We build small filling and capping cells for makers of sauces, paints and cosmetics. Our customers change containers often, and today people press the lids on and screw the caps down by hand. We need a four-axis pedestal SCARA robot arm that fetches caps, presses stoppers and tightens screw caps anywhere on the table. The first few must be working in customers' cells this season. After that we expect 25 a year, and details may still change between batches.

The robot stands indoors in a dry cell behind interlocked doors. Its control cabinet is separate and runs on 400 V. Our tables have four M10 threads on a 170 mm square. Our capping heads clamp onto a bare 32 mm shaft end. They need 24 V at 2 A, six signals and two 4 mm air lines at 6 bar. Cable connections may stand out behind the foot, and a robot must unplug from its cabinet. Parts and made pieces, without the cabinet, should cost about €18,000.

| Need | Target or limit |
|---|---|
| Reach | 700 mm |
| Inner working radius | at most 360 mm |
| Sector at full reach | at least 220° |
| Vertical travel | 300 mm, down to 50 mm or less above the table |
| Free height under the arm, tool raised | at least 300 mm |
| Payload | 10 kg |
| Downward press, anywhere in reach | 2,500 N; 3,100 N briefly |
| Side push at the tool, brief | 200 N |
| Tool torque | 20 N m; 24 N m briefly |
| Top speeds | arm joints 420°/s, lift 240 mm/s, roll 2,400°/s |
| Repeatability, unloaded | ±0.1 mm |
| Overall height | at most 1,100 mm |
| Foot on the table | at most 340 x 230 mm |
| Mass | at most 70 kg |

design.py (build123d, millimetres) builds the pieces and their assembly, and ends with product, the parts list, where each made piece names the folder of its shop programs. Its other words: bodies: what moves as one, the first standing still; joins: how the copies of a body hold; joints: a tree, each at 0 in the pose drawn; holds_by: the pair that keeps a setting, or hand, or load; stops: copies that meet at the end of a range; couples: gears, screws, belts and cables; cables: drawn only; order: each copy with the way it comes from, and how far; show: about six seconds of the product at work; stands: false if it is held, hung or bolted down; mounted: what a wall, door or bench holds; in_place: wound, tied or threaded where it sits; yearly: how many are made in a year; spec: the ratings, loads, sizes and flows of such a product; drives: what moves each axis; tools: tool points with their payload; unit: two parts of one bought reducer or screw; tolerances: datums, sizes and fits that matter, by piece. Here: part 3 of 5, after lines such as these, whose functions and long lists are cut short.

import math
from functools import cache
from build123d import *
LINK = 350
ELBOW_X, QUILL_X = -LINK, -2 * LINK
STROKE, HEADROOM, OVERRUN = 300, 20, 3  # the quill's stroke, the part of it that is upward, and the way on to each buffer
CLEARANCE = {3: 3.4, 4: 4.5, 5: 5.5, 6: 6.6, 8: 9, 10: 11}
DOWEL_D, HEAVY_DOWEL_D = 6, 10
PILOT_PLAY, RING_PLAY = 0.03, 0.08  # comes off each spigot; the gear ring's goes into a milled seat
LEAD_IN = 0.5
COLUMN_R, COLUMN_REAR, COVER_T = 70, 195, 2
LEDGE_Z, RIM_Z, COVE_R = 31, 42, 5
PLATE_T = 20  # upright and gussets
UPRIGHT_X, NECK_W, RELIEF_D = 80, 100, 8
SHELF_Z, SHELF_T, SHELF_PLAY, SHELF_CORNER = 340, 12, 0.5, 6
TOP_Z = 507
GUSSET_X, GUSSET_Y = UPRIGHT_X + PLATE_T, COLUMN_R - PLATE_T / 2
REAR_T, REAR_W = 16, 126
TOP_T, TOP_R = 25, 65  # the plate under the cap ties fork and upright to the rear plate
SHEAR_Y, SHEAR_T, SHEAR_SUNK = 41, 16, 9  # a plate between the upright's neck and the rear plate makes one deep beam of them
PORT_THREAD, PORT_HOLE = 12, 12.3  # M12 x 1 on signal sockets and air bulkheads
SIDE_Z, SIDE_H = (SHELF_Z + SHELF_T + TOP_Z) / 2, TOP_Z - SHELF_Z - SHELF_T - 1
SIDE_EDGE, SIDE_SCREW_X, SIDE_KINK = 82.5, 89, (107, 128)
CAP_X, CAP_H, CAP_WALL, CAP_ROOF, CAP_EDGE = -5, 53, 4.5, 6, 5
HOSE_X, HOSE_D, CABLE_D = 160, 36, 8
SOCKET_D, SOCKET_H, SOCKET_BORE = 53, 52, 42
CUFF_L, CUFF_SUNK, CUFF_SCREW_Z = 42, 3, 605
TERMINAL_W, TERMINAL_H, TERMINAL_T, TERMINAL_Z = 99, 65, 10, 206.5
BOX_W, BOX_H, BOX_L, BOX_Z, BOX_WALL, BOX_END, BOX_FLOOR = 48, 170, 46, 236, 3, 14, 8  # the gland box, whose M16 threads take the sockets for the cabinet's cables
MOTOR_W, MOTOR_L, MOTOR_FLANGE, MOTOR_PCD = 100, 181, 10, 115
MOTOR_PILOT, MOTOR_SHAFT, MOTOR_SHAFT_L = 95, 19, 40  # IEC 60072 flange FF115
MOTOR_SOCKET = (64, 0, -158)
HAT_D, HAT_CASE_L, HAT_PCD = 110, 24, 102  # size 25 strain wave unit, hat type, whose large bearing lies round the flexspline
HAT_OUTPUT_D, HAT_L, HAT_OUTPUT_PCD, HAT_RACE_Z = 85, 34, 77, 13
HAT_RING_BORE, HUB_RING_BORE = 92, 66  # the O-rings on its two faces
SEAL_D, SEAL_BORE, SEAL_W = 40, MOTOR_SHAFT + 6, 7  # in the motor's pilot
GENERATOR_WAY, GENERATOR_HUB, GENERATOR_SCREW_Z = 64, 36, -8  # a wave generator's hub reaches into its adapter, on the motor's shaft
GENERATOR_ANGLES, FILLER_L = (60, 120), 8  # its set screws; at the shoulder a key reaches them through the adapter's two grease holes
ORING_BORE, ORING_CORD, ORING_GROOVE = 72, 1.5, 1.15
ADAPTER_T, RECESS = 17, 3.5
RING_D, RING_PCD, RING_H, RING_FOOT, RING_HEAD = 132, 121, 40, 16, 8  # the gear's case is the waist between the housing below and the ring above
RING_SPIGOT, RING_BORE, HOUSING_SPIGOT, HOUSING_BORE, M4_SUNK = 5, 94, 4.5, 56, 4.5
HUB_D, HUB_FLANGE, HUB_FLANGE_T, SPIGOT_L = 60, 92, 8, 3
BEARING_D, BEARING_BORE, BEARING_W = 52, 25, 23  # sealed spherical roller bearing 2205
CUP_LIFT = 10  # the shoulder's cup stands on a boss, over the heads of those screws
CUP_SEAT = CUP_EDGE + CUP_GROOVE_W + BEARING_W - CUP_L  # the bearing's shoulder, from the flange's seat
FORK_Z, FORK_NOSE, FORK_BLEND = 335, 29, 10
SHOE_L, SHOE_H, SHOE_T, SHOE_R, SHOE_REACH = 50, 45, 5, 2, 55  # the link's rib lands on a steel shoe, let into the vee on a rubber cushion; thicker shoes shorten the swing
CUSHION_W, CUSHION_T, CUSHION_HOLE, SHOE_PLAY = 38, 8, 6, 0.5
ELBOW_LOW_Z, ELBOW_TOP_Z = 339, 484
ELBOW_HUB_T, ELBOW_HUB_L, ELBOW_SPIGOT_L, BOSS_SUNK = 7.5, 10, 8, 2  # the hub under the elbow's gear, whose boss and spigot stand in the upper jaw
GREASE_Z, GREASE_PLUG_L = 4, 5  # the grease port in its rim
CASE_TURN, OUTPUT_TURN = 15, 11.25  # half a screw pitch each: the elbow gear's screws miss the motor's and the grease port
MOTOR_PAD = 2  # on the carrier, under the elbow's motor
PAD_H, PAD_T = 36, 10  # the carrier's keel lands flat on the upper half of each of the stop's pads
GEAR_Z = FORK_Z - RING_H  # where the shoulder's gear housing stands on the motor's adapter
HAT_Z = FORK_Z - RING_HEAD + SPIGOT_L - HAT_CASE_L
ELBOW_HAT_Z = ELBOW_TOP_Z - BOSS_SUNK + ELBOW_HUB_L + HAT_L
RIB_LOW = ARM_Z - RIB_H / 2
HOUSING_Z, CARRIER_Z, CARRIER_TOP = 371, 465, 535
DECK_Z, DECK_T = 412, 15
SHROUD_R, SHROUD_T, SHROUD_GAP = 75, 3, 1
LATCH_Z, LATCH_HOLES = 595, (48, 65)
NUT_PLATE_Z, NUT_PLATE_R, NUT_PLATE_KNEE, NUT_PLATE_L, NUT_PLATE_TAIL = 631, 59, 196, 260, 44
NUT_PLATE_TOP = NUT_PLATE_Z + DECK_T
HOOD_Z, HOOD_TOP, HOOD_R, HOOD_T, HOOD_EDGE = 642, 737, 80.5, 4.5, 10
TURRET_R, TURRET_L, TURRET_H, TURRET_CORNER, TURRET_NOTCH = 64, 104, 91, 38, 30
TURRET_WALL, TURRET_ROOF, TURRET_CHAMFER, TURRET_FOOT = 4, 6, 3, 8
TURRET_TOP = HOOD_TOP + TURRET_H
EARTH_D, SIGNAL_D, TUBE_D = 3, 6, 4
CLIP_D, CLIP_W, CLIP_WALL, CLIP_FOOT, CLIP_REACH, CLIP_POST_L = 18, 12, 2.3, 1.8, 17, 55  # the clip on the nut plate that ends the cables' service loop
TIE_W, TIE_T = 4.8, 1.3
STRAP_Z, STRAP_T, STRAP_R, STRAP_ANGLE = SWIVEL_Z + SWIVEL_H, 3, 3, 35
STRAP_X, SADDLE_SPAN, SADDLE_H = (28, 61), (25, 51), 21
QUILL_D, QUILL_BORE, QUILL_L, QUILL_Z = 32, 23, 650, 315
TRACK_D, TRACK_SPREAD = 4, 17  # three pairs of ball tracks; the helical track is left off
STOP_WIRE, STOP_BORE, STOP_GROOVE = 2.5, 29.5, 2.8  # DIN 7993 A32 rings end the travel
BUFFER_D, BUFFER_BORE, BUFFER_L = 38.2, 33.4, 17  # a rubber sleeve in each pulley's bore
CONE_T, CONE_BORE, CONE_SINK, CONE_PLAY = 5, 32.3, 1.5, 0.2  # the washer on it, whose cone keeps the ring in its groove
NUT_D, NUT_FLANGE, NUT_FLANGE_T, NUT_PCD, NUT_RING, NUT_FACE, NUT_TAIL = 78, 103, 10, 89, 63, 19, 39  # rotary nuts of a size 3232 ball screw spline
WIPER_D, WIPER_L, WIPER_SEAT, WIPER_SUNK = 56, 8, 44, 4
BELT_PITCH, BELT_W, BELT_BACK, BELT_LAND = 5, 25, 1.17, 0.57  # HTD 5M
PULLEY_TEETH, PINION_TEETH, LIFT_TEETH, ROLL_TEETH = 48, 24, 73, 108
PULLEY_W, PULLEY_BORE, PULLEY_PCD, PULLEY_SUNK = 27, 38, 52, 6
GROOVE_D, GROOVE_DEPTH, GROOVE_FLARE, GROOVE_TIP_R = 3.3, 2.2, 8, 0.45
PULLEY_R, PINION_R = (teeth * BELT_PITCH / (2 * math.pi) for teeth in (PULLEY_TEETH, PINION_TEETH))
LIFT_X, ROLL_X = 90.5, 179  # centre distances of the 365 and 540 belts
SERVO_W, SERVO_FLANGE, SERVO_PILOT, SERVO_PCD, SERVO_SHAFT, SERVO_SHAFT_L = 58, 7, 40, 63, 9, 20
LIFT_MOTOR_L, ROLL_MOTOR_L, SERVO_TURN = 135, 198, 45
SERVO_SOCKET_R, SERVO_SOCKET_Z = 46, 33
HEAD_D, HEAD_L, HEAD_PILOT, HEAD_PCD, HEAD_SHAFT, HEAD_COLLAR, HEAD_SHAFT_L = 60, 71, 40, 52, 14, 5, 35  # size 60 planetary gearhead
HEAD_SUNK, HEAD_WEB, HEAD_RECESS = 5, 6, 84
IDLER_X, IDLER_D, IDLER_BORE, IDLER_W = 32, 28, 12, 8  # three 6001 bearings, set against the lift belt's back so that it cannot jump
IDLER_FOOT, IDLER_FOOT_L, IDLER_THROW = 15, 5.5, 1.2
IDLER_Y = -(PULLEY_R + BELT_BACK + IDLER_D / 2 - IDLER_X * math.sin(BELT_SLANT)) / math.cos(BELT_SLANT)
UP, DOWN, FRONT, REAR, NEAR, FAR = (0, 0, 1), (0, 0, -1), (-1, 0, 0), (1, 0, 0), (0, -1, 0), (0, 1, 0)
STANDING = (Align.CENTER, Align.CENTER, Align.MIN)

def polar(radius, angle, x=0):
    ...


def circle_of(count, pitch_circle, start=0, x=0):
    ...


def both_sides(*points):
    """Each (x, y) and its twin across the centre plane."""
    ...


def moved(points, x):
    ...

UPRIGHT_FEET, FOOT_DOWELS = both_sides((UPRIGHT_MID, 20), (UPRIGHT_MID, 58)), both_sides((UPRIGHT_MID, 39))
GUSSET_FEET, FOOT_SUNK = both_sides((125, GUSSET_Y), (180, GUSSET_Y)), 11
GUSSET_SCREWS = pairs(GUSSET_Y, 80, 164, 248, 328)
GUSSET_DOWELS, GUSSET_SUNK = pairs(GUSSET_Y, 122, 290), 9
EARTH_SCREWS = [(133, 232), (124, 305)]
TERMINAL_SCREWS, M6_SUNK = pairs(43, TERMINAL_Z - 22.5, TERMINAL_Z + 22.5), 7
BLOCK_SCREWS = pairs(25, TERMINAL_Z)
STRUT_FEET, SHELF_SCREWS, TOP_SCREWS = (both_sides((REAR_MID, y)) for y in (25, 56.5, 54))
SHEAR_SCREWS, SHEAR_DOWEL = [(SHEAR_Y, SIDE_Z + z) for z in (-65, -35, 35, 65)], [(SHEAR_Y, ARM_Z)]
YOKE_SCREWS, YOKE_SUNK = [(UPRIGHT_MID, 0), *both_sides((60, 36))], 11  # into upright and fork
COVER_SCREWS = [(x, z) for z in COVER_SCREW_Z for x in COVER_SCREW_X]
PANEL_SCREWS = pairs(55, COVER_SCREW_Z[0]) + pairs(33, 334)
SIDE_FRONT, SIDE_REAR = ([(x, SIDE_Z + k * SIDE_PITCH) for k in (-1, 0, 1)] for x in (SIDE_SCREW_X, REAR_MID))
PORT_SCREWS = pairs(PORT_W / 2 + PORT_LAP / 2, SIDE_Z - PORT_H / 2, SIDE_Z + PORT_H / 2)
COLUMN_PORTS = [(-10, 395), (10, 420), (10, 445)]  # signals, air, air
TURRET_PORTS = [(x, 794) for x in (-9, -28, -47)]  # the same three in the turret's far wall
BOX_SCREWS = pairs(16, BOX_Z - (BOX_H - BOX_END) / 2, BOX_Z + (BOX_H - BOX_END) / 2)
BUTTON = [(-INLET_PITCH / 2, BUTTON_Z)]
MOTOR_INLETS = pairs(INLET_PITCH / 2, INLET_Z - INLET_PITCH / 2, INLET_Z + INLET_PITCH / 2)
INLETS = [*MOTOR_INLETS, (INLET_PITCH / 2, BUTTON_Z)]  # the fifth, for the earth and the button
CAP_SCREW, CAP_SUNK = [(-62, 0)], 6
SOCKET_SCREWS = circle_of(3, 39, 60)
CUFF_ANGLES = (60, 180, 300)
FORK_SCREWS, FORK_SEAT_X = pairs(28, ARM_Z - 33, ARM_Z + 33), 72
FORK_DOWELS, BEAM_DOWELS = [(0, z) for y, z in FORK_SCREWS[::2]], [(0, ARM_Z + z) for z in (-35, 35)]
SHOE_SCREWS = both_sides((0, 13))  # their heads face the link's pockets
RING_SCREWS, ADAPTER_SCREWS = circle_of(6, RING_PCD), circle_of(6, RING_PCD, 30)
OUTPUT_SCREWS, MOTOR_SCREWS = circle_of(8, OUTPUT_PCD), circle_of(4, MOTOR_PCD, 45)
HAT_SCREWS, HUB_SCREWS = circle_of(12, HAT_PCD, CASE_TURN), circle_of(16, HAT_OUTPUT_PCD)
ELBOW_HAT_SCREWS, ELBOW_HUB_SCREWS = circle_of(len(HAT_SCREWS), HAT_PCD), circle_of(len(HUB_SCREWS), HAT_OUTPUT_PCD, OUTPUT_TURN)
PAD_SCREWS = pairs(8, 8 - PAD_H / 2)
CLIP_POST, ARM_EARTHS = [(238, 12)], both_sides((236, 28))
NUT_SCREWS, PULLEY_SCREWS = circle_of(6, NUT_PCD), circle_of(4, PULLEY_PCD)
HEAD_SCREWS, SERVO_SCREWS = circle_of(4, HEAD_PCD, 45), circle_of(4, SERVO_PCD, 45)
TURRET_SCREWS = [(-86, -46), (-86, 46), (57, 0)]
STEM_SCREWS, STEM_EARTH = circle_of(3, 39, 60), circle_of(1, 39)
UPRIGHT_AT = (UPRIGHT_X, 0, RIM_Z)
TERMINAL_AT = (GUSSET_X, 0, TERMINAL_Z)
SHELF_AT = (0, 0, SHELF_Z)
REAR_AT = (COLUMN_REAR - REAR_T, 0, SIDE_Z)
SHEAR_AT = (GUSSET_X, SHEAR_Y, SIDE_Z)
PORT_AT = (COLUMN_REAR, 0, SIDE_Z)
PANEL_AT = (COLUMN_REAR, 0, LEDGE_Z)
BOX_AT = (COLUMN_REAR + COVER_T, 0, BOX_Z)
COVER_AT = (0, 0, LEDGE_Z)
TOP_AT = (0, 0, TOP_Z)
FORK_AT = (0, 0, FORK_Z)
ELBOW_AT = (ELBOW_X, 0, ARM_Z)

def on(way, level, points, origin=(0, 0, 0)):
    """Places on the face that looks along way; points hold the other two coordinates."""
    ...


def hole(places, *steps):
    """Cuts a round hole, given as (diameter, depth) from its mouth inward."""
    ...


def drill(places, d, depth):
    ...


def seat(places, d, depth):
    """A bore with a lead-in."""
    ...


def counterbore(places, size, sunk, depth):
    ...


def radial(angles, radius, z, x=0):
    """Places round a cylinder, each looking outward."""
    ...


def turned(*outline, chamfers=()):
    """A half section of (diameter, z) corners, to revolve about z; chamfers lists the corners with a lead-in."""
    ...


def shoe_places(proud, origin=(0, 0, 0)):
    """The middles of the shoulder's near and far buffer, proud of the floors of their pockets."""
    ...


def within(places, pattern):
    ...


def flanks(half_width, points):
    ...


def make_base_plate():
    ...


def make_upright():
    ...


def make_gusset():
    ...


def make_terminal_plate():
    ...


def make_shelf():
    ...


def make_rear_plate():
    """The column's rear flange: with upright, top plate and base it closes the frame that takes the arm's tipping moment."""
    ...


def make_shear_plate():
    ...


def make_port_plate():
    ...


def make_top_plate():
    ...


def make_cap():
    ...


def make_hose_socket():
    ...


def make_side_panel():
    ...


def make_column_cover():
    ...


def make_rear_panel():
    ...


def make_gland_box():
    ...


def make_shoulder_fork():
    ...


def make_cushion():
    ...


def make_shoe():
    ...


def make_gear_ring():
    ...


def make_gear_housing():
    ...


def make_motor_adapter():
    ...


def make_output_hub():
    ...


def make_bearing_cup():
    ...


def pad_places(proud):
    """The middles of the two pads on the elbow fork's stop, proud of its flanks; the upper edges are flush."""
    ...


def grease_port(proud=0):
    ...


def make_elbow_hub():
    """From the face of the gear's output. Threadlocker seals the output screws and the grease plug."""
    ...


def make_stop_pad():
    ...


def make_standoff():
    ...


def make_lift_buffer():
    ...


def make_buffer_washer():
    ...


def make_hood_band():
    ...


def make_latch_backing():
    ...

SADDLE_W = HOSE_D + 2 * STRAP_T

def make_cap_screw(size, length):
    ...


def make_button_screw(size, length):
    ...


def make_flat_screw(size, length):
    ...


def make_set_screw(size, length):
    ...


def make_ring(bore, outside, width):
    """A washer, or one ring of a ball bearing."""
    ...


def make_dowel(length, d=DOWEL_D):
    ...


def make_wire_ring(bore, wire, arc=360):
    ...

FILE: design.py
# DIN 6885 keys by shaft diameter: width, length, depth in the shaft and in the hub, middle from the unit's face
KEYS = {MOTOR_SHAFT: (6, 25, 3.5, 2.8, 17.5), SERVO_SHAFT: (3, 12, 1.8, 1.4, 12), HEAD_SHAFT: (5, 20, 3, 2.3, 20)}


def key_plane(shaft):
    width, length, sunk, proud, middle = KEYS[shaft]
    return Plane((shaft / 2 - sunk, 0, middle), UP, REAR)


@cache
def make_key(shaft):
    width, length = KEYS[shaft][:2]
    with BuildPart() as key:
        with BuildSketch():
            SlotOverall(length, width)
        extrude(amount=width)
    return key.part


def shaft_keyway(shaft):
    with Locations(key_plane(shaft).location):
        add(make_key(shaft), mode=Mode.SUBTRACT)


def hub_keyway(shaft, z, length):
    width, proud = KEYS[shaft][0], KEYS[shaft][3]
    with Locations((0, 0, z)):
        Box(shaft / 2 + proud, width, length, align=(Align.MIN, Align.CENTER, Align.MIN), mode=Mode.SUBTRACT)


# ---------------------------------------------------------------- bought: servo motors, from the flange face
def motor_levels(width, length):
    """Floor of the encoder, floor and top of the brake, and the two ends of the winding."""
    return [0.06 * width - length, 0.36 * width - length, 0.64 * width - length, 0.74 * width - length, -0.16 * width]


def motor_frame(width, length, flange, pilot, pitch_circle, size, shaft):
    encoder, brake, disc, rear, front = motor_levels(width, length)
    screws, cap = circle_of(4, pitch_circle, 45), 0.4 * width
    with BuildPart() as frame:
        with BuildSketch():
            Rectangle(width, width)
            Circle(0.65 * width, mode=Mode.INTERSECT)
        extrude(amount=-flange)
        for across, z, height in ((width - 3, -flange, length - cap - flange), (width, cap - length, cap)):
            with BuildSketch(Plane.XY.offset(z)):
                Rectangle(across, across)
                with Locations(*circle_of(4, pitch_circle + size, 45)):  # a flute behind each screw
                    Circle(1.4 * size, mode=Mode.SUBTRACT)
                Circle(0.65 * width, mode=Mode.INTERSECT)
            extrude(amount=-height)
        Cylinder(pilot / 2 - PILOT_PLAY / 2, SPIGOT_L, align=STANDING)
        journal, winding, room = shaft + 6.06, 0.53 * width, 0.76 * width
        hole(on(UP, 0, [(0, 0)]), (journal, 0), (journal, -front), (winding, -front), (winding, -rear), (journal, -rear), (journal, -disc), (room, -disc), (room, -encoder))
        drill(on(UP, SPIGOT_L, [(0, 0)]), shaft + 0.1, SPIGOT_L)
        drill(on(UP, 0, screws), CLEARANCE[size], flange)
    return frame.part


def motor_socket(width, at, d):
    """An angled socket on the +x face, with its threaded mouth toward +z."""
    x, y, z = at
    with BuildPart() as socket:
        with Locations((width / 2 - 2, y, z)):
            Box(5, d + 4, d + 4, align=(Align.MIN, Align.CENTER, Align.CENTER))
            Cylinder(d / 2 - 2, x - width / 2 + 2, rotation=(0, 90, 0), align=STANDING)
        with BuildSketch(Plane.XZ.shift_origin((x, 0, z))):
            with BuildLine():
                Polyline((d / 2, 0), (d / 2, d), (0, d), (0, -d / 2))
                RadiusArc((0, -d / 2), (d / 2, 0), -d / 2)
            make_face()
        revolve(axis=Axis((x, y, z), UP))
    return socket.part


ARM_PLUG_D, SERVO_PLUG_D, PLUG_GRIP = 23, 15, 6  # M23 and M15 hybrid plugs


@cache
def make_arm_motor_case():
    with BuildPart() as case:
        add(motor_frame(MOTOR_W, MOTOR_L, MOTOR_FLANGE, MOTOR_PILOT, MOTOR_PCD, 8, MOTOR_SHAFT))
        add(motor_socket(MOTOR_W, MOTOR_SOCKET, ARM_PLUG_D))
        seat(on(UP, SPIGOT_L, [(0, 0)]), SEAL_D, SEAL_W)
    return case.part


def servo_socket(length, toward):
    """Where a small motor's socket stands; its mouth looks toward the shaft (1) or the tail (-1)."""
    return Pos(Z=SERVO_SOCKET_Z - length) * Rot(X=90 - 90 * toward)


def make_servo_case(length, toward):
    with BuildPart() as case:
        add(motor_frame(SERVO_W, length, SERVO_FLANGE, SERVO_PILOT, SERVO_PCD, 5, SERVO_SHAFT))
        with Locations(servo_socket(length, toward)):
            add(motor_socket(SERVO_W - 2, (SERVO_SOCKET_R, 0, 0), SERVO_PLUG_D))
    return case.part

@cache
def make_motor_rotor(width, length, shaft, shaft_length, shoulder=-0.1):
    encoder, brake, disc, rear, front = motor_levels(width, length)
    journal, magnets, plate, tail = shaft + 6, 0.51 * width, 0.7 * width, brake - 0.1 * width
    with BuildPart() as rotor:
        revolve(turned((0, tail), (shaft, tail), (shaft, disc - 4), (plate, disc - 4), (plate, disc - 1), (journal, disc - 1), (journal, rear + 0.1), (magnets, rear + 0.1),
                       (magnets, front - 0.1), (journal, front - 0.1), (journal, shoulder), (shaft, shoulder), (shaft, shaft_length), (0, shaft_length), chamfers=(12,)), Axis.Z)
        shaft_keyway(shaft)
    return rotor.part


@cache
def make_motor_brake(width, length, shaft):
    encoder, brake, disc = motor_levels(width, length)[:3]
    with BuildPart() as magnet:
        revolve(turned((shaft + 2, brake), (0.76 * width, brake), (0.76 * width, disc - 4.2), (shaft + 2, disc - 4.2)), Axis.Z)
    return magnet.part


@cache
def make_motor_encoder(width, length, shaft):
    encoder, brake = motor_levels(width, length)[:2]
    with BuildPart() as module:
        revolve(turned((0, encoder), (0.6 * width, encoder), (0.6 * width, brake), (0, brake)), Axis.Z)
        drill(on(UP, brake, [(0, 0)]), shaft + 0.1, 0.1 * width + 1)
    return module.part


def plug_length(d):
    return d + 14


@cache
def make_plug(d):
    length = plug_length(d)
    with BuildPart() as plug:
        revolve(turned((d, -PLUG_GRIP), (d + 3, -PLUG_GRIP), (d + 3, PLUG_GRIP), (d - 1, PLUG_GRIP), (d - 1, length - 16), (CABLE_D + 4, length - PLUG_GRIP),
                       (CABLE_D + 0.5, length - PLUG_GRIP), (CABLE_D + 0.5, 3), (0, 3), (0, 0), (d, 0), chamfers=(1, 2)), Axis.Z)
    return plug.part


# ---------------------------------------------------------------- bought: gears
GEAR_PITCH = 64
ORING_Z = ORING_GROOVE - ORING_CORD / 2
HAT_BRIM, HAT_RACE, HAT_RACE_W, CAM_W = 3, 92, 16, 10
HAT_RACE_LOW, HAT_RACE_TOP = HAT_RACE_Z - HAT_RACE_W / 2, HAT_RACE_Z + HAT_RACE_W / 2


def make_gear_case():
    """Flexspline and outer ring of the crossed roller bearing, from the face of the flexspline's brim."""
    cup, body, lip = GEAR_PITCH - 0.1, HAT_D - PILOT_PLAY, HAT_OUTPUT_D + 1
    with BuildPart() as case:
        revolve(turned((cup - 2, 0), (body, 0), (body, HAT_CASE_L), (lip, HAT_CASE_L), (lip, HAT_RACE_TOP), (HAT_RACE, HAT_RACE_TOP), (HAT_RACE, HAT_RACE_LOW),
                       (lip, HAT_RACE_LOW), (lip, HAT_BRIM), (cup, HAT_BRIM), (cup, HAT_L - 1), (cup - 2, HAT_L - 1), chamfers=(1, 2)), Axis.Z)
        drill(on(UP, HAT_CASE_L, HAT_SCREWS), CLEARANCE[4], HAT_CASE_L)
    return case.part


def make_gear_output():
    """Inner bearing ring and circular spline."""
    race, boss, low, top, teeth = HAT_RACE - 0.06, HAT_OUTPUT_D - PILOT_PLAY, HAT_RACE_LOW + 0.05, HAT_RACE_TOP - 0.05, HAT_L - CAM_W - 1
    with BuildPart() as output:
        revolve(turned((GEAR_PITCH + 2, low), (race, low), (race, top), (boss, top), (boss, HAT_L), (GEAR_PITCH, HAT_L), (GEAR_PITCH, teeth), (GEAR_PITCH + 2, teeth),
                       chamfers=(4,)), Axis.Z)
        drill(on(UP, HAT_L, HUB_SCREWS), 4, 10)
    return output.part


GENERATOR_WALL = (GENERATOR_HUB - MOTOR_SHAFT) / 2


def generator_screws(radius):
    return radial(GENERATOR_ANGLES, radius, GENERATOR_SCREW_Z)


def make_wave_generator(top):
    """From the adapter's face. Its hub stands on the shoulder of the motor's shaft, and two set screws lock it there against the gear's thrust."""
    end, cam, cam_z, nose = RECESS - ADAPTER_T, GEAR_PITCH - 2.2, top - CAM_W - 1, MOTOR_SHAFT + 8
    with BuildPart() as generator:
        revolve(turned((MOTOR_SHAFT, end), (GENERATOR_HUB, end), (GENERATOR_HUB, cam_z), (cam, cam_z), (cam, cam_z + CAM_W), (nose, cam_z + CAM_W), (nose, top),
                       (MOTOR_SHAFT, top), chamfers=(0, 1, 4)), Axis.Z)
        hub_keyway(MOTOR_SHAFT, end, top - end)
        drill(generator_screws(GENERATOR_HUB / 2), 5, GENERATOR_WALL + 1)
    return generator.part


@cache
def make_shaft_seal():
    with BuildPart() as seal:
        revolve(turned((SEAL_BORE + 1, 0), (SEAL_D, 0), (SEAL_D, SEAL_W), (SEAL_D - 4, SEAL_W), (SEAL_D - 4, 2), (SEAL_BORE + 4, 2), (SEAL_BORE + 4, SEAL_W - 1),
                       (SEAL_BORE, SEAL_W - 1), (SEAL_BORE, SEAL_W - 3)), Axis.Z)
    return seal.part


HEAD_ADAPTER, HEAD_CARRIER, HEAD_JOURNAL, HEAD_COUPLING = 24, (-30, -14), 17, 30


@cache
def make_gearhead_case():
    with BuildPart() as case:
        Cylinder(HEAD_D / 2, HEAD_L, align=(Align.CENTER, Align.CENTER, Align.MAX))
        with BuildSketch(Plane.XY.offset(-HEAD_L)):
            Rectangle(HEAD_D + 1, HEAD_D + 1)
            Circle(0.65 * SERVO_W, mode=Mode.INTERSECT)
        extrude(amount=HEAD_ADAPTER)
        Cylinder(HEAD_PILOT / 2 - PILOT_PLAY / 2, SPIGOT_L, align=STANDING)
        low, high = (SPIGOT_L - z for z in HEAD_CARRIER)
        hole(on(UP, SPIGOT_L, [(0, 0)]), (HEAD_JOURNAL, 0), (HEAD_JOURNAL, high), (50, high), (50, low), (12, low), (12, low + 2), (HEAD_COUPLING, low + 2), (HEAD_COUPLING, HEAD_L))
        seat(on(DOWN, -HEAD_L, [(0, 0)]), SERVO_PILOT, RECESS)
        drill(on(UP, 0, HEAD_SCREWS), 5, 12)
        drill(on(DOWN, -HEAD_L, SERVO_SCREWS), 5, 12)
    return case.part


@cache
def make_gearhead_output():
    journal, low, high = HEAD_JOURNAL - 0.06, HEAD_CARRIER[0] + 0.1, HEAD_CARRIER[1] - 0.1
    with BuildPart() as output:
        revolve(turned((0, high), (10.1, high), (10.1, low), (49, low), (49, high), (journal, high), (journal, HEAD_COLLAR), (HEAD_SHAFT, HEAD_COLLAR),
                       (HEAD_SHAFT, HEAD_SHAFT_L), (0, HEAD_SHAFT_L), chamfers=(8,)), Axis.Z)
        drill(on(UP, HEAD_SHAFT_L, [(0, 0)]), 5, 12)
        shaft_keyway(HEAD_SHAFT)
    return output.part


@cache
def make_gearhead_input():
    end, top, sun = RECESS - HEAD_L, HEAD_CARRIER[0] - 2.1, HEAD_CARRIER[1] - 0.2
    with BuildPart() as coupling:
        revolve(turned((0, end), (HEAD_COUPLING - 0.06, end), (HEAD_COUPLING - 0.06, top), (10, top), (10, sun), (0, sun)), Axis.Z)
        seat(on(DOWN, end, [(0, 0)]), SERVO_SHAFT, SERVO_SHAFT_L)
        hub_keyway(SERVO_SHAFT, end, SERVO_SHAFT_L)
    return coupling.part


def tooth_gaps(teeth):
    """All that an HTD 5M pulley lacks outside its teeth: round grooves that flare outward to rounded tips."""
    outside = teeth * BELT_PITCH / (2 * math.pi) - BELT_LAND
    u, v = polar(GROOVE_D / 2, 90 + GROOVE_FLARE)
    mouth = (u + GROOVE_DEPTH, v + GROOVE_DEPTH * math.tan(math.radians(GROOVE_FLARE)))
    with BuildSketch() as groove:
        with BuildLine():
            Polyline((u, v), mouth, (mouth[0], -mouth[1]), (u, -v))
            ThreePointArc((u, -v), (-GROOVE_D / 2, 0), (u, v))
        make_face()
    with BuildSketch() as wheel:
        Circle(outside)
        with PolarLocations(outside - GROOVE_DEPTH + GROOVE_D / 2, teeth):
            add(groove.sketch, mode=Mode.SUBTRACT)
        fillet([v for v in wheel.vertices() if math.hypot(v.X, v.Y) > outside - 0.01], GROOVE_TIP_R)
    with BuildSketch() as gaps:
        Circle(outside + GROOVE_DEPTH)
        add(wheel.sketch, mode=Mode.SUBTRACT)
    return gaps.sketch


def make_nut_pulley():
    with BuildPart() as pulley:
        revolve(turned((PULLEY_BORE, 0), (2 * PULLEY_R, 0), (2 * PULLEY_R, PULLEY_W), (PULLEY_BORE, PULLEY_W), chamfers=(0, 3)), Axis.Z)
        extrude(tooth_gaps(PULLEY_TEETH), PULLEY_W, dir=UP, mode=Mode.SUBTRACT)
        counterbore(on(UP, PULLEY_W, PULLEY_SCREWS), 5, PULLEY_SUNK, PULLEY_W)
    return pulley.part


PINION_HUB, PINION_FLANGE, PINION_SEAT = 7.5, 1.5, HEAD_SHAFT_L - HEAD_COLLAR + 0.2


@cache
def make_pinion():
    outside, teeth, top = 2 * PINION_R, PINION_HUB + PINION_FLANGE, PINION_HUB + 2 * PINION_FLANGE + PULLEY_W
    with BuildPart() as pinion:
        revolve(turned((HEAD_SHAFT, 0), (27, 0), (27, PINION_HUB), (42, PINION_HUB), (42, teeth), (outside, teeth), (outside, teeth + PULLEY_W), (42, teeth + PULLEY_W),
                       (42, top), (22, top), (22, PINION_SEAT), (HEAD_SHAFT, PINION_SEAT), chamfers=(0,)), Axis.Z)
        extrude(Pos(Z=teeth) * tooth_gaps(PINION_TEETH), PULLEY_W, dir=UP, mode=Mode.SUBTRACT)
        hub_keyway(HEAD_SHAFT, 0, PINION_SEAT)
    return pinion.part


def make_belt(teeth, centres):
    """An HTD 5M belt round the nut pulley at the origin and the pinion on +x."""
    slant = math.asin((PULLEY_R - PINION_R) / centres)
    wrap, run = PULLEY_R * (math.pi / 2 + slant), centres * math.cos(slant)
    half = wrap + run + PINION_R * (math.pi / 2 - slant)

    def at(s, out):  # s along the pitch line from the nose, out from the pitch line
        side, s = (1, s) if s <= half else (-1, 2 * half - s)
        if s < wrap:
            x, y = polar(PULLEY_R + out, 180 - math.degrees(s / PULLEY_R))
        elif s < wrap + run:
            x, y = polar(PULLEY_R + out, 90 - math.degrees(slant))
            x, y = x + (s - wrap) * math.cos(slant), y - (s - wrap) * math.sin(slant)
        else:
            x, y = polar(PINION_R + out, math.degrees((half - s) / PINION_R), centres)
        return x, side * y

    tooth = [(-1.6, 0), (-1.3, 1.3), (-0.5, 2), (0.5, 2), (1.3, 1.3), (1.6, 0)]
    inside = [at(k * 2 * half / teeth + u, -BELT_LAND - depth) for k in range(teeth) for u, depth in tooth]
    a, b, c, d = (at(s, BELT_BACK) for s in (wrap, wrap + run, 2 * half - wrap - run, 2 * half - wrap))
    with BuildPart() as belt:
        with BuildLine() as back:
            Line(a, b)
            ThreePointArc(b, at(half, BELT_BACK), c)
            Line(c, d)
            ThreePointArc(d, at(0, BELT_BACK), a)
        extrude(Face(back.wire(), [Wire.make_polygon(inside)]), BELT_W, dir=UP)
    return belt.part


# ---------------------------------------------------------------- bought: ball screw spline
NUT_OUTER, NUT_RACE = (-27, DECK_T), 70
NUT_TOP = NUT_FACE + SPIGOT_L
DROP = STROKE - HEADROOM
RING_SEAT = NUT_TOP + BUFFER_L + CONE_T - CONE_SINK + (STOP_BORE + STOP_WIRE - CONE_BORE) / 2 + STOP_WIRE / math.sqrt(2)  # where a ring lies in its washer's cone
STOP_Z = (NUT_PLATE_Z + RING_SEAT + DROP + OVERRUN, DECK_Z + DECK_T - RING_SEAT - HEADROOM - OVERRUN)
TRACKS = [polar(QUILL_D / 2 + 0.6, 120 * k + side * TRACK_SPREAD) for k in range(3) for side in (-1, 1)]


def make_quill():
    with BuildPart() as quill:
        revolve(turned((QUILL_BORE, 0), (QUILL_D, 0), (QUILL_D, QUILL_L), (QUILL_BORE, QUILL_L), chamfers=(0, 1, 2, 3)), Axis.Z)
        drill(on(UP, QUILL_L, TRACKS), TRACK_D, QUILL_L)
        with Locations(*[(0, 0, z - QUILL_Z) for z in STOP_Z]):
            add(make_wire_ring(STOP_BORE, STOP_GROOVE), mode=Mode.SUBTRACT)
    return quill.part


@cache
def make_nut_outer():
    """The fixed ring of a nut's own angular contact bearing, from its flange's seat."""
    low, high = NUT_OUTER
    body = NUT_D - PILOT_PLAY
    with BuildPart() as ring:
        revolve(turned((NUT_RING + 1, low), (body, low), (body, -NUT_FLANGE_T), (NUT_FLANGE, -NUT_FLANGE_T), (NUT_FLANGE, 0), (body, 0), (body, high), (NUT_RING + 1, high),
                       (NUT_RING + 1, high - 4), (NUT_RACE, high - 4), (NUT_RACE, low + 4), (NUT_RING + 1, low + 4), chamfers=(1, 6)), Axis.Z)
        drill(on(UP, 0, NUT_SCREWS), CLEARANCE[6], NUT_FLANGE_T)
    return ring.part


def make_screw_nut():
    low, high = NUT_OUTER[0] + 4.05, NUT_OUTER[1] - 4.05
    bore, race, pilot = QUILL_D + 0.06, NUT_RACE - 0.06, PULLEY_BORE - PILOT_PLAY
    with BuildPart() as nut:
        revolve(turned((bore, -NUT_TAIL), (NUT_RING, -NUT_TAIL), (NUT_RING, low), (race, low), (race, high), (NUT_RING, high), (NUT_RING, NUT_FACE), (pilot, NUT_FACE),
                       (pilot, NUT_TOP), (bore, NUT_TOP), chamfers=(1, 6, 8)), Axis.Z)
        drill(on(DOWN, -NUT_TAIL, [(0, 0)]), WIPER_SEAT, WIPER_SUNK)
        drill(on(UP, NUT_FACE, PULLEY_SCREWS), 5, 12)
    return nut.part


def make_spline_nut():
    with BuildPart() as nut:
        add(make_screw_nut())
        with BuildSketch(Plane.XY.offset(NUT_FACE)):  # its six rows of balls
            with Locations(*TRACKS):
                Circle(TRACK_D / 2 - 0.03)
        extrude(amount=WIPER_SUNK - NUT_TAIL - NUT_FACE)
    return nut.part


@cache
def make_wiper():
    bore, spigot = QUILL_D + 0.2, WIPER_SEAT + 0.04
    with BuildPart() as wiper:
        revolve(turned((bore, -WIPER_L), (WIPER_D, -WIPER_L), (WIPER_D, 0), (spigot, 0), (spigot, WIPER_SUNK), (bore, WIPER_SUNK), chamfers=(1, 4)), Axis.Z)
    return wiper.part


# ---------------------------------------------------------------- bought: fittings
BUTTON_L, INLET_L, CABINET_PLUG_L = 27, 15, 26
PORT_IN, PORT_NUT_T = 12, 3.5


def hexagon(across, height):
    with BuildSketch() as flats:
        RegularPolygon(across / 2, 6, major_radius=False)
    extrude(flats.sketch, height)


def keyed_mouth(z, d, depth):
    """The room for a plug's insert, less the rib that keys it."""
    with BuildSketch(Plane.XY.offset(z)) as mouth:
        Circle(d / 2)
        with Locations((d / 2, 0)):
            Rectangle(2, 1.5, mode=Mode.SUBTRACT)
    extrude(mouth.sketch, -depth, mode=Mode.SUBTRACT)


@cache
def make_base_socket():
    """Its insert, 12 across, is crimped to the cable and clips in from behind."""
    with BuildPart() as socket:
        revolve(turned((0, -BOX_FLOOR), (16, -BOX_FLOOR), (16, 0), (SERVO_PLUG_D, 0), (SERVO_PLUG_D, INLET_L), (0, INLET_L), chamfers=(1, 4)), Axis.Z)
        hexagon(19, 3.5)
        keyed_mouth(INLET_L, 12, 8)
        drill(on(DOWN, -BOX_FLOOR, [(0, 0)]), CABLE_D + 0.5, BOX_FLOOR)
    return socket.part


@cache
def make_cabinet_plug():
    """From the end of its socket: a coupling ring and two more ribs to grip, and a cone round the cable."""
    neck, rib, rib_w, pitch, cone = 18, 21.5, 5, 8, 8
    with BuildPart() as plug:
        revolve(turned((SERVO_PLUG_D, -PLUG_GRIP), (neck, -PLUG_GRIP), (neck, CABINET_PLUG_L - cone), (CABLE_D + 4, CABINET_PLUG_L), (CABLE_D + 0.5, CABINET_PLUG_L),
                       (CABLE_D + 0.5, 3), (0, 3), (0, 0), (SERVO_PLUG_D, 0)), Axis.Z)
        with Locations(*[(0, 0, k * pitch - PLUG_GRIP + 1.5) for k in range(3)]):
            add(revolve(turned((neck, 0), (rib, 0), (rib, rib_w), (neck, rib_w), chamfers=(1, 2)), Axis.Z, mode=Mode.PRIVATE))
    return plug.part


@cache
def make_signal_socket():
    with BuildPart() as socket:
        revolve(turned((0, -PORT_IN), (PORT_THREAD, -PORT_IN), (PORT_THREAD, 12), (0, 12), chamfers=(1, 2)), Axis.Z)
        hexagon(14, 3)
        keyed_mouth(12, 9, 8)
        drill(on(DOWN, -PORT_IN, [(0, 0)]), SIGNAL_D + 0.4, 6)
    return socket.part


@cache
def make_air_bulkhead():
    """A push-in union, with a release ring at each end."""
    ring, end = 8.5, -PORT_IN - 2
    with BuildPart() as union:
        revolve(turned((0, end), (ring, end), (ring, -PORT_IN), (PORT_THREAD, -PORT_IN), (PORT_THREAD, 10), (ring, 10), (ring, 12), (0, 12), chamfers=(3, 4)), Axis.Z)
        hexagon(14, 5)
        drill(on(UP, 12, [(0, 0)]), TUBE_D + 0.1, 12 - end)
    return union.part


@cache
def make_port_nut():
    with BuildPart() as nut:
        hexagon(14, PORT_NUT_T)
        drill(on(UP, PORT_NUT_T, [(0, 0)]), PORT_THREAD, PORT_NUT_T)
    return nut.part


def make_brake_button():
    with BuildPart() as button:
        revolve(turned((0, -14), (16, -14), (16, 0), (19, 0), (19, 4), (12, 4), (12, BUTTON_L), (0, BUTTON_L)), Axis.Z)
        fillet(button.edges().sort_by(Axis.Z)[-1], 4)
    return button.part


LUG_T, LUG_L, LUG_WIRE_Z, LOCK_WASHER_T = 0.8, 17, 2.6, 0.6


@cache
def make_earth_lug():
    with BuildPart() as lug:
        with BuildSketch():
            Circle(5)
            Rectangle(LUG_L, 5, align=(Align.MIN, Align.CENTER))
            Circle(5.3 / 2, mode=Mode.SUBTRACT)
        extrude(amount=LUG_T)
        with Locations((LUG_L, 0, LUG_WIRE_Z)):
            Cylinder(2.4, 9, rotation=(0, -90, 0), align=STANDING)  # crimp barrel
    return lug.part


ANGLED_LUG_L, ANGLED_LUG_H = 6.5, 16
ANGLED_WIRE_X = ANGLED_LUG_L - LUG_T + LUG_WIRE_Z


def make_stem_lug():
    """A ring terminal whose barrel stands at right angles to its eye."""
    with BuildPart() as lug:
        with BuildSketch():
            Circle(4)
            Rectangle(ANGLED_LUG_L, 5, align=(Align.MIN, Align.CENTER))
            Circle(4.3 / 2, mode=Mode.SUBTRACT)
        extrude(amount=LUG_T)
        with Locations((ANGLED_LUG_L, 0, 0)):
            Box(LUG_T, 5, ANGLED_LUG_H, align=(Align.MAX, Align.CENTER, Align.MIN))
        with Locations((ANGLED_WIRE_X, 0, ANGLED_LUG_H)):
            Cylinder(2.4, 9, align=(Align.CENTER, Align.CENTER, Align.MAX))  # crimp barrel
    return lug.part


BLOCK_H, BLOCK_POLES, BLOCK_ROW = 16, (-15, -5, 5, 15), 4.5


def make_terminal_block():
    with BuildPart() as block:
        Box(58, 18, 4, align=STANDING)
        Box(42, 18, BLOCK_H, align=STANDING)
        drill(on(UP, 4, [(y, 0) for y, z in BLOCK_SCREWS]), CLEARANCE[3], 4)
        drill(on(UP, BLOCK_H, both_sides(*[(pole, BLOCK_ROW) for pole in BLOCK_POLES])), 5, 3)
    return block.part


HOOK_X, BAIL_Z, LEVER_X, LEVER_W, LEVER_H, LATCH_T = -34, 8, (6, 72), 20, 17, 1.5


@cache
def make_latch():
    """An adjustable toggle latch, shut, from the seam."""
    start, end = LEVER_X
    with BuildPart() as latch:
        with BuildSketch(Plane.XZ):  # base and lever, with its finger tab
            Polygon((start, 0), (end, 0), (end, LATCH_T), (end - 4, LATCH_T), (end - 4, LEVER_H - 5), (end + 2, LEVER_H + 1), (end + 1, LEVER_H + 2.5),
                    (end - 8, LEVER_H - 3), (start + 26, LEVER_H), (start + 5, LEVER_H), (start, LEVER_H - 6), align=None)
        extrude(amount=LEVER_W / 2, both=True)
        with BuildSketch(Plane.XY.offset(LATCH_T)):  # windows in the lever, over the screws
            with Locations(*[(x, 0) for x in LATCH_HOLES]):
                Rectangle(13, LEVER_W - 4 * LATCH_T)
            with Locations((start + 16, 0)):
                Rectangle(22, LEVER_W - 4 * LATCH_T)
        extrude(amount=2 * LEVER_H, mode=Mode.SUBTRACT)
        with Locations((start + 8, 0, BAIL_Z)):
            Cylinder(4, LEVER_W + 4, rotation=(90, 0, 0))  # trunnion
        with Locations((start + 26, 0, BAIL_Z)):
            Cylinder(2.5, start + 26 - HOOK_X - 20, rotation=(0, -90, 0), align=STANDING)  # draw rod
        with BuildSketch(Plane.XY.offset(BAIL_Z - 2)):  # its eye
            with Locations((HOOK_X + 9, 0)):
                RectangleRounded(26, 28, 8)
                RectangleRounded(18, 20, 4, mode=Mode.SUBTRACT)
        extrude(amount=4)
        with BuildSketch(Plane.XY.offset(LEVER_H - 4)):  # padlock tab
            with Locations((start + 12, LEVER_W / 2 + 8)):
                SlotOverall(22, 13, rotation=90)
                with Locations((0, 4)):
                    Circle(3, mode=Mode.SUBTRACT)
        extrude(amount=LATCH_T)
        drill(on(UP, LATCH_T, [(x, 0) for x in LATCH_HOLES]), CLEARANCE[4], LATCH_T)
    return latch.part


@cache
def make_catch():
    with BuildPart() as catch:
        with BuildSketch(Plane.XZ):
            tail, top = -LATCH_HOLES[1] - 8, BAIL_Z + 6
            Polygon((tail, 0), (HOOK_X + 3, 0), (HOOK_X + 3, top), (HOOK_X - 3, top), (HOOK_X - 3, top - 3), (HOOK_X, top - 3), (HOOK_X, LATCH_T), (tail, LATCH_T), align=None)
        extrude(amount=6, both=True)
        with Locations((tail, 0)):
            Box(HOOK_X - tail, 18, LATCH_T, align=(Align.MIN, Align.CENTER, Align.MIN))
        drill(on(UP, LATCH_T, [(-x, 0) for x in LATCH_HOLES]), CLEARANCE[4], LATCH_T)
    return catch.part


def make_clip_post():
    with BuildPart() as post:
        hexagon(8, CLIP_POST_L)
        Cylinder(2.5, 8, align=(Align.CENTER, Align.CENTER, Align.MAX))
        drill(on(UP, CLIP_POST_L, [(0, 0)]), 5, 12)
    return post.part


CLIP_R = CLIP_D / 2 + CLIP_WALL


def make_harness_clip():
    """A rubber-lined P-clip, from its screw."""
    with BuildPart() as clip:
        with BuildSketch(Plane.YZ):
            with Locations((-CLIP_REACH, 0)):
                Rectangle(CLIP_REACH + CLIP_W / 2, CLIP_FOOT, align=(Align.MIN, Align.MIN))
            with Locations((-CLIP_REACH, CLIP_R)):
                Circle(CLIP_R)
                Circle(CLIP_D / 2, mode=Mode.SUBTRACT)
        extrude(amount=CLIP_W / 2, both=True)
        drill(on(UP, CLIP_FOOT, [(0, 0)]), 5.3, CLIP_FOOT)
    return clip.part


def make_hose_tie():
    """A cable tie round the hose and the strap's saddle."""
    with BuildPart() as tie:
        with BuildSketch() as loop:
            for grow, mode in ((TIE_T, Mode.ADD), (0, Mode.SUBTRACT)):
                half = SADDLE_W / 2 + grow
                with BuildLine(mode=Mode.PRIVATE) as line:
                    FilletPolyline((-half, SADDLE_H), (-half, -grow), (half, -grow), (half, SADDLE_H), radius=STRAP_R + STRAP_T + grow)
                    ThreePointArc((half, SADDLE_H), (0, STRAP_T + HOSE_D + grow), (-half, SADDLE_H))
                add(Face(line.wire()), mode=mode)
        extrude(amount=TIE_W / 2, both=True)
        with Locations((0, -TIE_T / 2, 0)):
            Box(8, 5.6, 7.9, align=(Align.CENTER, Align.MAX, Align.CENTER))
    return tie.part


# ---------------------------------------------------------------- where the units stand
OVER = Rot(Y=180)
GEARS = [Pos(Z=GEAR_Z), Pos(ELBOW_X, 0, CARRIER_TOP + MOTOR_PAD - ADAPTER_T) * OVER]  # each an adapter's thickness from its motor
SHOULDER_GEAR, ELBOW_GEAR = Pos(Z=HAT_Z), Pos(ELBOW_X, 0, ELBOW_HAT_Z) * OVER
HUB, ELBOW_HUB = (gear * Pos(Z=HAT_L) for gear in (SHOULDER_GEAR, ELBOW_GEAR))
MOTORS = [gear * Pos(Z=-ADAPTER_T) for gear in GEARS]
PIN = Pos(ELBOW_X, 0, RIB_LOW) * OVER
CUPS = [Pos(Z=TOP_Z + CUP_LIFT), Pos(ELBOW_X, 0, ELBOW_LOW_Z) * OVER]
SUPPORTS = [cup * Pos(Z=CUP_SEAT - BEARING_W) for cup in CUPS]
NUTS = [Pos(QUILL_X, 0, NUT_PLATE_Z), Pos(QUILL_X, 0, DECK_Z + DECK_T) * Rot(X=180)]  # lift, roll
HEADS = [nut * Pos(x, 0, HEAD_SUNK) * Rot(Z=turn) for nut, x, turn in zip(NUTS, (LIFT_X, ROLL_X), (SERVO_TURN, -3 * SERVO_TURN))]
HEAD_SEATS = within(HEADS, on(UP, HEAD_WEB, HEAD_SCREWS))
SERVOS = [head * Pos(Z=-HEAD_L) for head in HEADS]
SHAFTS = [HEADS[0] * Rot(Z=180 / PINION_TEETH), HEADS[1]]  # turned so that the pinions' grooves take the belts' teeth
PINIONS = [shaft * Pos(Z=HEAD_COLLAR) for shaft in SHAFTS]
ARM_PLUGS = [motor * Pos(MOTOR_SOCKET) * Pos(Z=ARM_PLUG_D) for motor in MOTORS]
SERVO_PLUGS = [servo * servo_socket(length, toward) * Pos(SERVO_SOCKET_R, 0, SERVO_PLUG_D) for servo, length, toward in zip(SERVOS, (LIFT_MOTOR_L, ROLL_MOTOR_L), (1, -1))]
IDLER = Pos(QUILL_X + IDLER_X, IDLER_Y, NUT_PLATE_TOP) * Rot(Z=180)
IDLER_RINGS = [IDLER * Pos(Z=IDLER_FOOT_L + k * IDLER_W) for k in range(3)]
LATCHES = flanks(SHROUD_R, [(QUILL_X + LINK / 2, LATCH_Z)])
LATCH_SCREWS = [(side * x, 0) for side in (-1, 1) for x in LATCH_HOLES]
TURRET_NUTS = on(DOWN, HOOD_TOP - HOOD_T, moved(TURRET_SCREWS, ELBOW_X))
STEM = Pos(ELBOW_X, 0, TURRET_TOP)
STEM_SEATS = within([STEM], on(DOWN, -TURRET_ROOF, STEM_SCREWS))
STRAP = Pos(ELBOW_X, 0, STRAP_Z)
BOX_FACE = BOX_AT[0] + BOX_L
EARTH_POINTS = flanks(PLATE_T - COLUMN_R, EARTH_SCREWS)
ARM_EARTH_POINTS = [p * Rot(Z=180) for p in on(UP, NUT_PLATE_TOP, moved(ARM_EARTHS, QUILL_X))]
EARTH_SEATS = [p * Pos(Z=LOCK_WASHER_T) for p in EARTH_POINTS + ARM_EARTH_POINTS]
EARTH_LUGS = EARTH_SEATS[:2] + EARTH_SEATS[4:]
STEM_EARTH_POINT = STEM * on(DOWN, 0, STEM_EARTH)[0] * Rot(Z=90)
STEM_LUG = STEM_EARTH_POINT * Pos(Z=LOCK_WASHER_T)
PORTS = on(REAR, COLUMN_REAR + COVER_T, COLUMN_PORTS), on(FAR, TURRET_R, TURRET_PORTS, (-ELBOW_X, 0, 0))
PORT_NUTS = [p * Pos(Z=-wall - PORT_NUT_T) for places, wall in zip(PORTS, (COVER_T, TURRET_WALL)) for p in places]
CLIP = Pos(*moved(CLIP_POST, QUILL_X)[0], NUT_PLATE_TOP + CLIP_POST_L)
PAD_SEATS = within([Location(ELBOW_AT) * p for p in pad_places(PAD_T)], on(UP, 0, PAD_SCREWS))
HOSE_SEAT_Z = TOP_Z + CAP_H + SOCKET_H - CUFF_SUNK - CUFF_L
ARM_MOTOR = (MOTOR_W, MOTOR_L, MOTOR_SHAFT)
LIFT_MOTOR, ROLL_MOTOR = (SERVO_W, LIFT_MOTOR_L, SERVO_SHAFT), (SERVO_W, ROLL_MOTOR_L, SERVO_SHAFT)

if __name__ == "__main__":
    gusset, side_panel, hood_band, standoff = make_gusset(), make_side_panel(), make_hood_band(), make_standoff()
    cushion, shoe, bearing_cup, nut_pulley = make_cushion(), make_shoe(), make_bearing_cup(), make_nut_pulley()
    stop_pad, lift_buffer, buffer_washer, latch_backing = make_stop_pad(), make_lift_buffer(), make_buffer_washer(), make_latch_backing()
    assembly = Compound(children=[
        Location() * make_base_plate(),  # Base plate-1
        Location(UPRIGHT_AT) * make_upright(),  # Upright-1
        *[Location((GUSSET_X, side * GUSSET_Y, RIM_Z)) * gusset for side in (-1, 1)],  # Gusset
        *[p * make_dowel(20) for p in on(UP, RIM_Z - 10, FOOT_DOWELS)],  # Foot dowel
        *[p * make_cap_screw(8, 45) for p in on(DOWN, FOOT_SUNK, UPRIGHT_FEET + GUSSET_FEET + STRUT_FEET)],  # Foot screw
        *[p * make_dowel(30) for p in on(REAR, UPRIGHT_X, GUSSET_DOWELS)],  # Gusset dowel
        *[p * make_cap_screw(8, 25) for p in on(FRONT, UPRIGHT_X + GUSSET_SUNK, GUSSET_SCREWS)],  # Gusset screw
        *[p * make_button_screw(5, 20) for p in (*[lug * Pos(Z=LUG_T) for lug in EARTH_LUGS[:2]], *EARTH_SEATS[2:4])],  # Earth screw
        *[p * Pos(Z=LUG_T) * make_button_screw(5, 12) for p in EARTH_LUGS[2:]],  # Arm earth screw
        *[p * make_ring(5.3, 10, LOCK_WASHER_T) for p in EARTH_POINTS + ARM_EARTH_POINTS],  # Earth lock washer
        *[p * make_earth_lug() for p in EARTH_LUGS],  # Earth lug
        Location(TERMINAL_AT) * make_terminal_plate(),  # Terminal plate-1
        *[p * make_cap_screw(6, 20) for p in on(FRONT, UPRIGHT_X + M6_SUNK + 2, TERMINAL_SCREWS)],  # Terminal plate screw

        on(REAR, GUSSET_X + TERMINAL_T, [(0, TERMINAL_Z)])[0] * make_terminal_block(),  # Terminal block-1
        *[p * make_cap_screw(3, 10) for p in on(REAR, GUSSET_X + TERMINAL_T + 4, BLOCK_SCREWS)],  # Terminal block screw
        Location(FORK_AT) * make_shoulder_fork(),  # Shoulder fork-1
        *[p * make_dowel(20) for p in on(REAR, UPRIGHT_X - 10, FORK_DOWELS)],  # Fork dowel
        *[p * make_cap_screw(10, 25) for p in on(FRONT, FORK_SEAT_X, FORK_SCREWS)],  # Fork screw
        *[p * cushion for p in shoe_places(0)],  # Cushion
        *[p * shoe for p in shoe_places(CUSHION_T)],  # Shoe
        *[p * make_flat_screw(4, 20) for p in within(shoe_places(CUSHION_T), on(UP, SHOE_T, SHOE_SCREWS))],  # Shoe screw
        Location(SHELF_AT) * make_shelf(),  # Shelf-1
        Location(REAR_AT) * make_rear_plate(),  # Rear plate-1
        *[p * make_cap_screw(6, 25) for p in on(DOWN, SHELF_Z, SHELF_SCREWS)],  # Rear plate screw
        Location(SHEAR_AT) * make_shear_plate(),  # Shear plate-1
        *[on(REAR, x - 15, SHEAR_DOWEL)[0] * make_dowel(30, HEAVY_DOWEL_D) for x in (GUSSET_X, REAR_AT[0])],  # Shear plate dowel
        *[p * make_cap_screw(8, 100) for p in on(REAR, COLUMN_REAR - SHEAR_SUNK, SHEAR_SCREWS)],  # Shear plate screw
        Location(PORT_AT) * make_port_plate(),  # Port plate-1
        *[p * make_button_screw(4, 8) for p in on(REAR, COLUMN_REAR + COVER_T, PORT_SCREWS)],  # Port plate screw
        *[places[0] * make_signal_socket() for places in PORTS],  # Signal socket
        *[p * make_air_bulkhead() for places in PORTS for p in places[1:]],  # Air bulkhead
        *[p * make_port_nut() for p in PORT_NUTS],  # Port nut
        Location(TOP_AT) * make_top_plate(),  # Top plate-1
        *[p * make_cap_screw(10, 30) for p in on(UP, TOP_Z + TOP_T - YOKE_SUNK, YOKE_SCREWS)],  # Yoke screw
        *[p * make_cap_screw(6, 30) for p in on(UP, TOP_Z + TOP_T - M6_SUNK, TOP_SCREWS)],  # Top plate screw
        Location(TOP_AT) * make_cap(),  # Cap-1
        *[p * make_cap_screw(5, 35) for p in on(UP, TOP_Z + CAP_H - CAP_SUNK, CAP_SCREW)],  # Cap screw
        Location((HOSE_X, 0, TOP_Z + TOP_T)) * make_hose_socket(),  # Hose socket-1
        *[p * make_cap_screw(4, 35) for p in on(DOWN, TOP_Z, moved(SOCKET_SCREWS, HOSE_X))],  # Socket screw
        Location((HOSE_X, 0, HOSE_SEAT_Z)) * make_ring(HOSE_D + 0.4, SOCKET_BORE - 0.2, CUFF_L),  # Hose cuff-1
        *[p * make_set_screw(5, 6) for p in radial(CUFF_ANGLES, (SOCKET_BORE - 0.2) / 2 + 6, CUFF_SCREW_Z, HOSE_X)],  # Cuff screw
        *[Location((SIDE_EDGE, side * NECK_W / 2, SIDE_Z), (90 - 90 * side, 0, 0)) * side_panel for side in (-1, 1)],  # Side panel
        *[p * make_button_screw(5, 8) for p in flanks(NECK_W / 2 + COVER_T, SIDE_FRONT) + flanks(REAR_W / 2 + COVER_T, SIDE_REAR)],  # Side panel screw
        Location(COVER_AT) * make_column_cover(),  # Column cover-1
        *[p * make_button_screw(5, 8) for p in flanks(COLUMN_R + COVER_T, COVER_SCREWS)],  # Cover screw
        Location(PANEL_AT) * make_rear_panel(),  # Rear panel-1
        *[p * make_button_screw(5, 8) for p in on(REAR, COLUMN_REAR + COVER_T, PANEL_SCREWS)],  # Rear panel screw
        Location(BOX_AT) * make_gland_box(),  # Gland box-1
        *[p * make_button_screw(4, 8) for p in on(FRONT, COLUMN_REAR, BOX_SCREWS)],  # Gland box screw
        *[p * make_base_socket() for p in on(REAR, BOX_FACE, MOTOR_INLETS)],  # Base socket
        on(REAR, BOX_FACE, INLETS[4:])[0] * make_base_socket(),  # Service socket-1
        *[p * make_cabinet_plug() for p in on(REAR, BOX_FACE + INLET_L, MOTOR_INLETS)],  # Cabinet plug
        on(REAR, BOX_FACE, BUTTON)[0] * make_brake_button(),  # Brake button-1
        Location((0, 0, FORK_Z - RING_HEAD)) * make_gear_ring(),  # Gear ring-1
        *[p * make_cap_screw(6, 20) for p in on(DOWN, FORK_Z - RING_HEAD, RING_SCREWS)],  # Gear ring screw
        GEARS[0] * make_gear_housing(),  # Gear housing-1
        MOTORS[0] * make_motor_adapter(),  # Motor adapter-1
        *[p * make_cap_screw(6, 20) for p in on(DOWN, GEAR_Z - ADAPTER_T + M6_SUNK, ADAPTER_SCREWS)],  # Adapter screw
        *[GEARS[0] * p * make_set_screw(8, FILLER_L) for p in generator_screws(RING_D / 2 - 1)],  # Filler plug
        SHOULDER_GEAR * make_gear_case(),  # Shoulder gear case-1
        SHOULDER_GEAR * make_gear_output(),  # Shoulder gear output-1
        GEARS[0] * make_wave_generator(HUB.position.Z - GEAR_Z),  # Shoulder wave generator-1
        *[p * Pos(Z=-ORING_Z) * make_wire_ring(HAT_RING_BORE, ORING_CORD) for p in (SHOULDER_GEAR, ELBOW_GEAR)],  # Housing O-ring
        *[p * Pos(Z=ORING_Z) * make_wire_ring(HUB_RING_BORE, ORING_CORD) for p in (HUB, ELBOW_HUB)],  # Hub O-ring
        HUB * make_output_hub(),  # Output hub-1
        *[HUB * p * make_cap_screw(4, 16) for p in on(UP, HUB_FLANGE_T, HUB_SCREWS)],  # Hub screw
        ELBOW_GEAR * Rot(Z=CASE_TURN) * make_gear_case(),  # Gear case-1
        ELBOW_GEAR * Rot(Z=OUTPUT_TURN) * make_gear_output(),  # Gear output-1
        GEARS[1] * make_wave_generator(GEARS[1].position.Z - ELBOW_HUB.position.Z),  # Wave generator-1
        ELBOW_HUB * make_elbow_hub(),  # Elbow hub-1
        *[ELBOW_HUB * p * make_cap_screw(4, 12) for p in on(UP, ELBOW_HUB_T - M4_SUNK, ELBOW_HUB_SCREWS)],  # Elbow hub screw, thread lock
        *[p * make_set_screw(5, 8) for p in within(GEARS, generator_screws(MOTOR_SHAFT / 2 + 8))],  # Generator screw
        ELBOW_HUB * grease_port(-LEAD_IN)[0] * make_set_screw(4, GREASE_PLUG_L),  # Grease plug-1
        GEARS[0] * Pos(Z=-ORING_Z) * make_wire_ring(ORING_BORE, ORING_CORD),  # Gear O-ring-1
        *[p * Pos(Z=SPIGOT_L + ORING_Z) * make_wire_ring(ORING_BORE, ORING_CORD) for p in MOTORS],  # Motor O-ring
        *[p * Pos(Z=SPIGOT_L - SEAL_W) * make_shaft_seal() for p in MOTORS],  # Input seal
        *[p * make_cap_screw(4, 40) for p in on(DOWN, GEAR_Z + M4_SUNK, HAT_SCREWS)],  # Shoulder gear screw
        *[ELBOW_GEAR * p * make_cap_screw(4, 30) for p in on(UP, HAT_CASE_L, ELBOW_HAT_SCREWS)],  # Elbow gear screw
        *[p * make_arm_motor_case() for p in MOTORS],  # Arm motor stator
        *[p * make_motor_rotor(*ARM_MOTOR, MOTOR_SHAFT_L, RECESS) for p in MOTORS],  # Arm motor rotor
        *[p * make_motor_brake(*ARM_MOTOR) for p in MOTORS],  # Arm motor brake
        *[p * make_motor_encoder(*ARM_MOTOR) for p in MOTORS],  # Arm motor encoder
        *[p * key_plane(MOTOR_SHAFT).location * make_key(MOTOR_SHAFT) for p in MOTORS],  # Arm motor key
        *[MOTORS[0] * p * make_cap_screw(8, 25) for p in on(DOWN, -MOTOR_FLANGE, MOTOR_SCREWS)],  # Arm motor screw
        *[MOTORS[1] * p * make_cap_screw(8, 20) for p in on(DOWN, -MOTOR_FLANGE, MOTOR_SCREWS)],  # Elbow motor screw
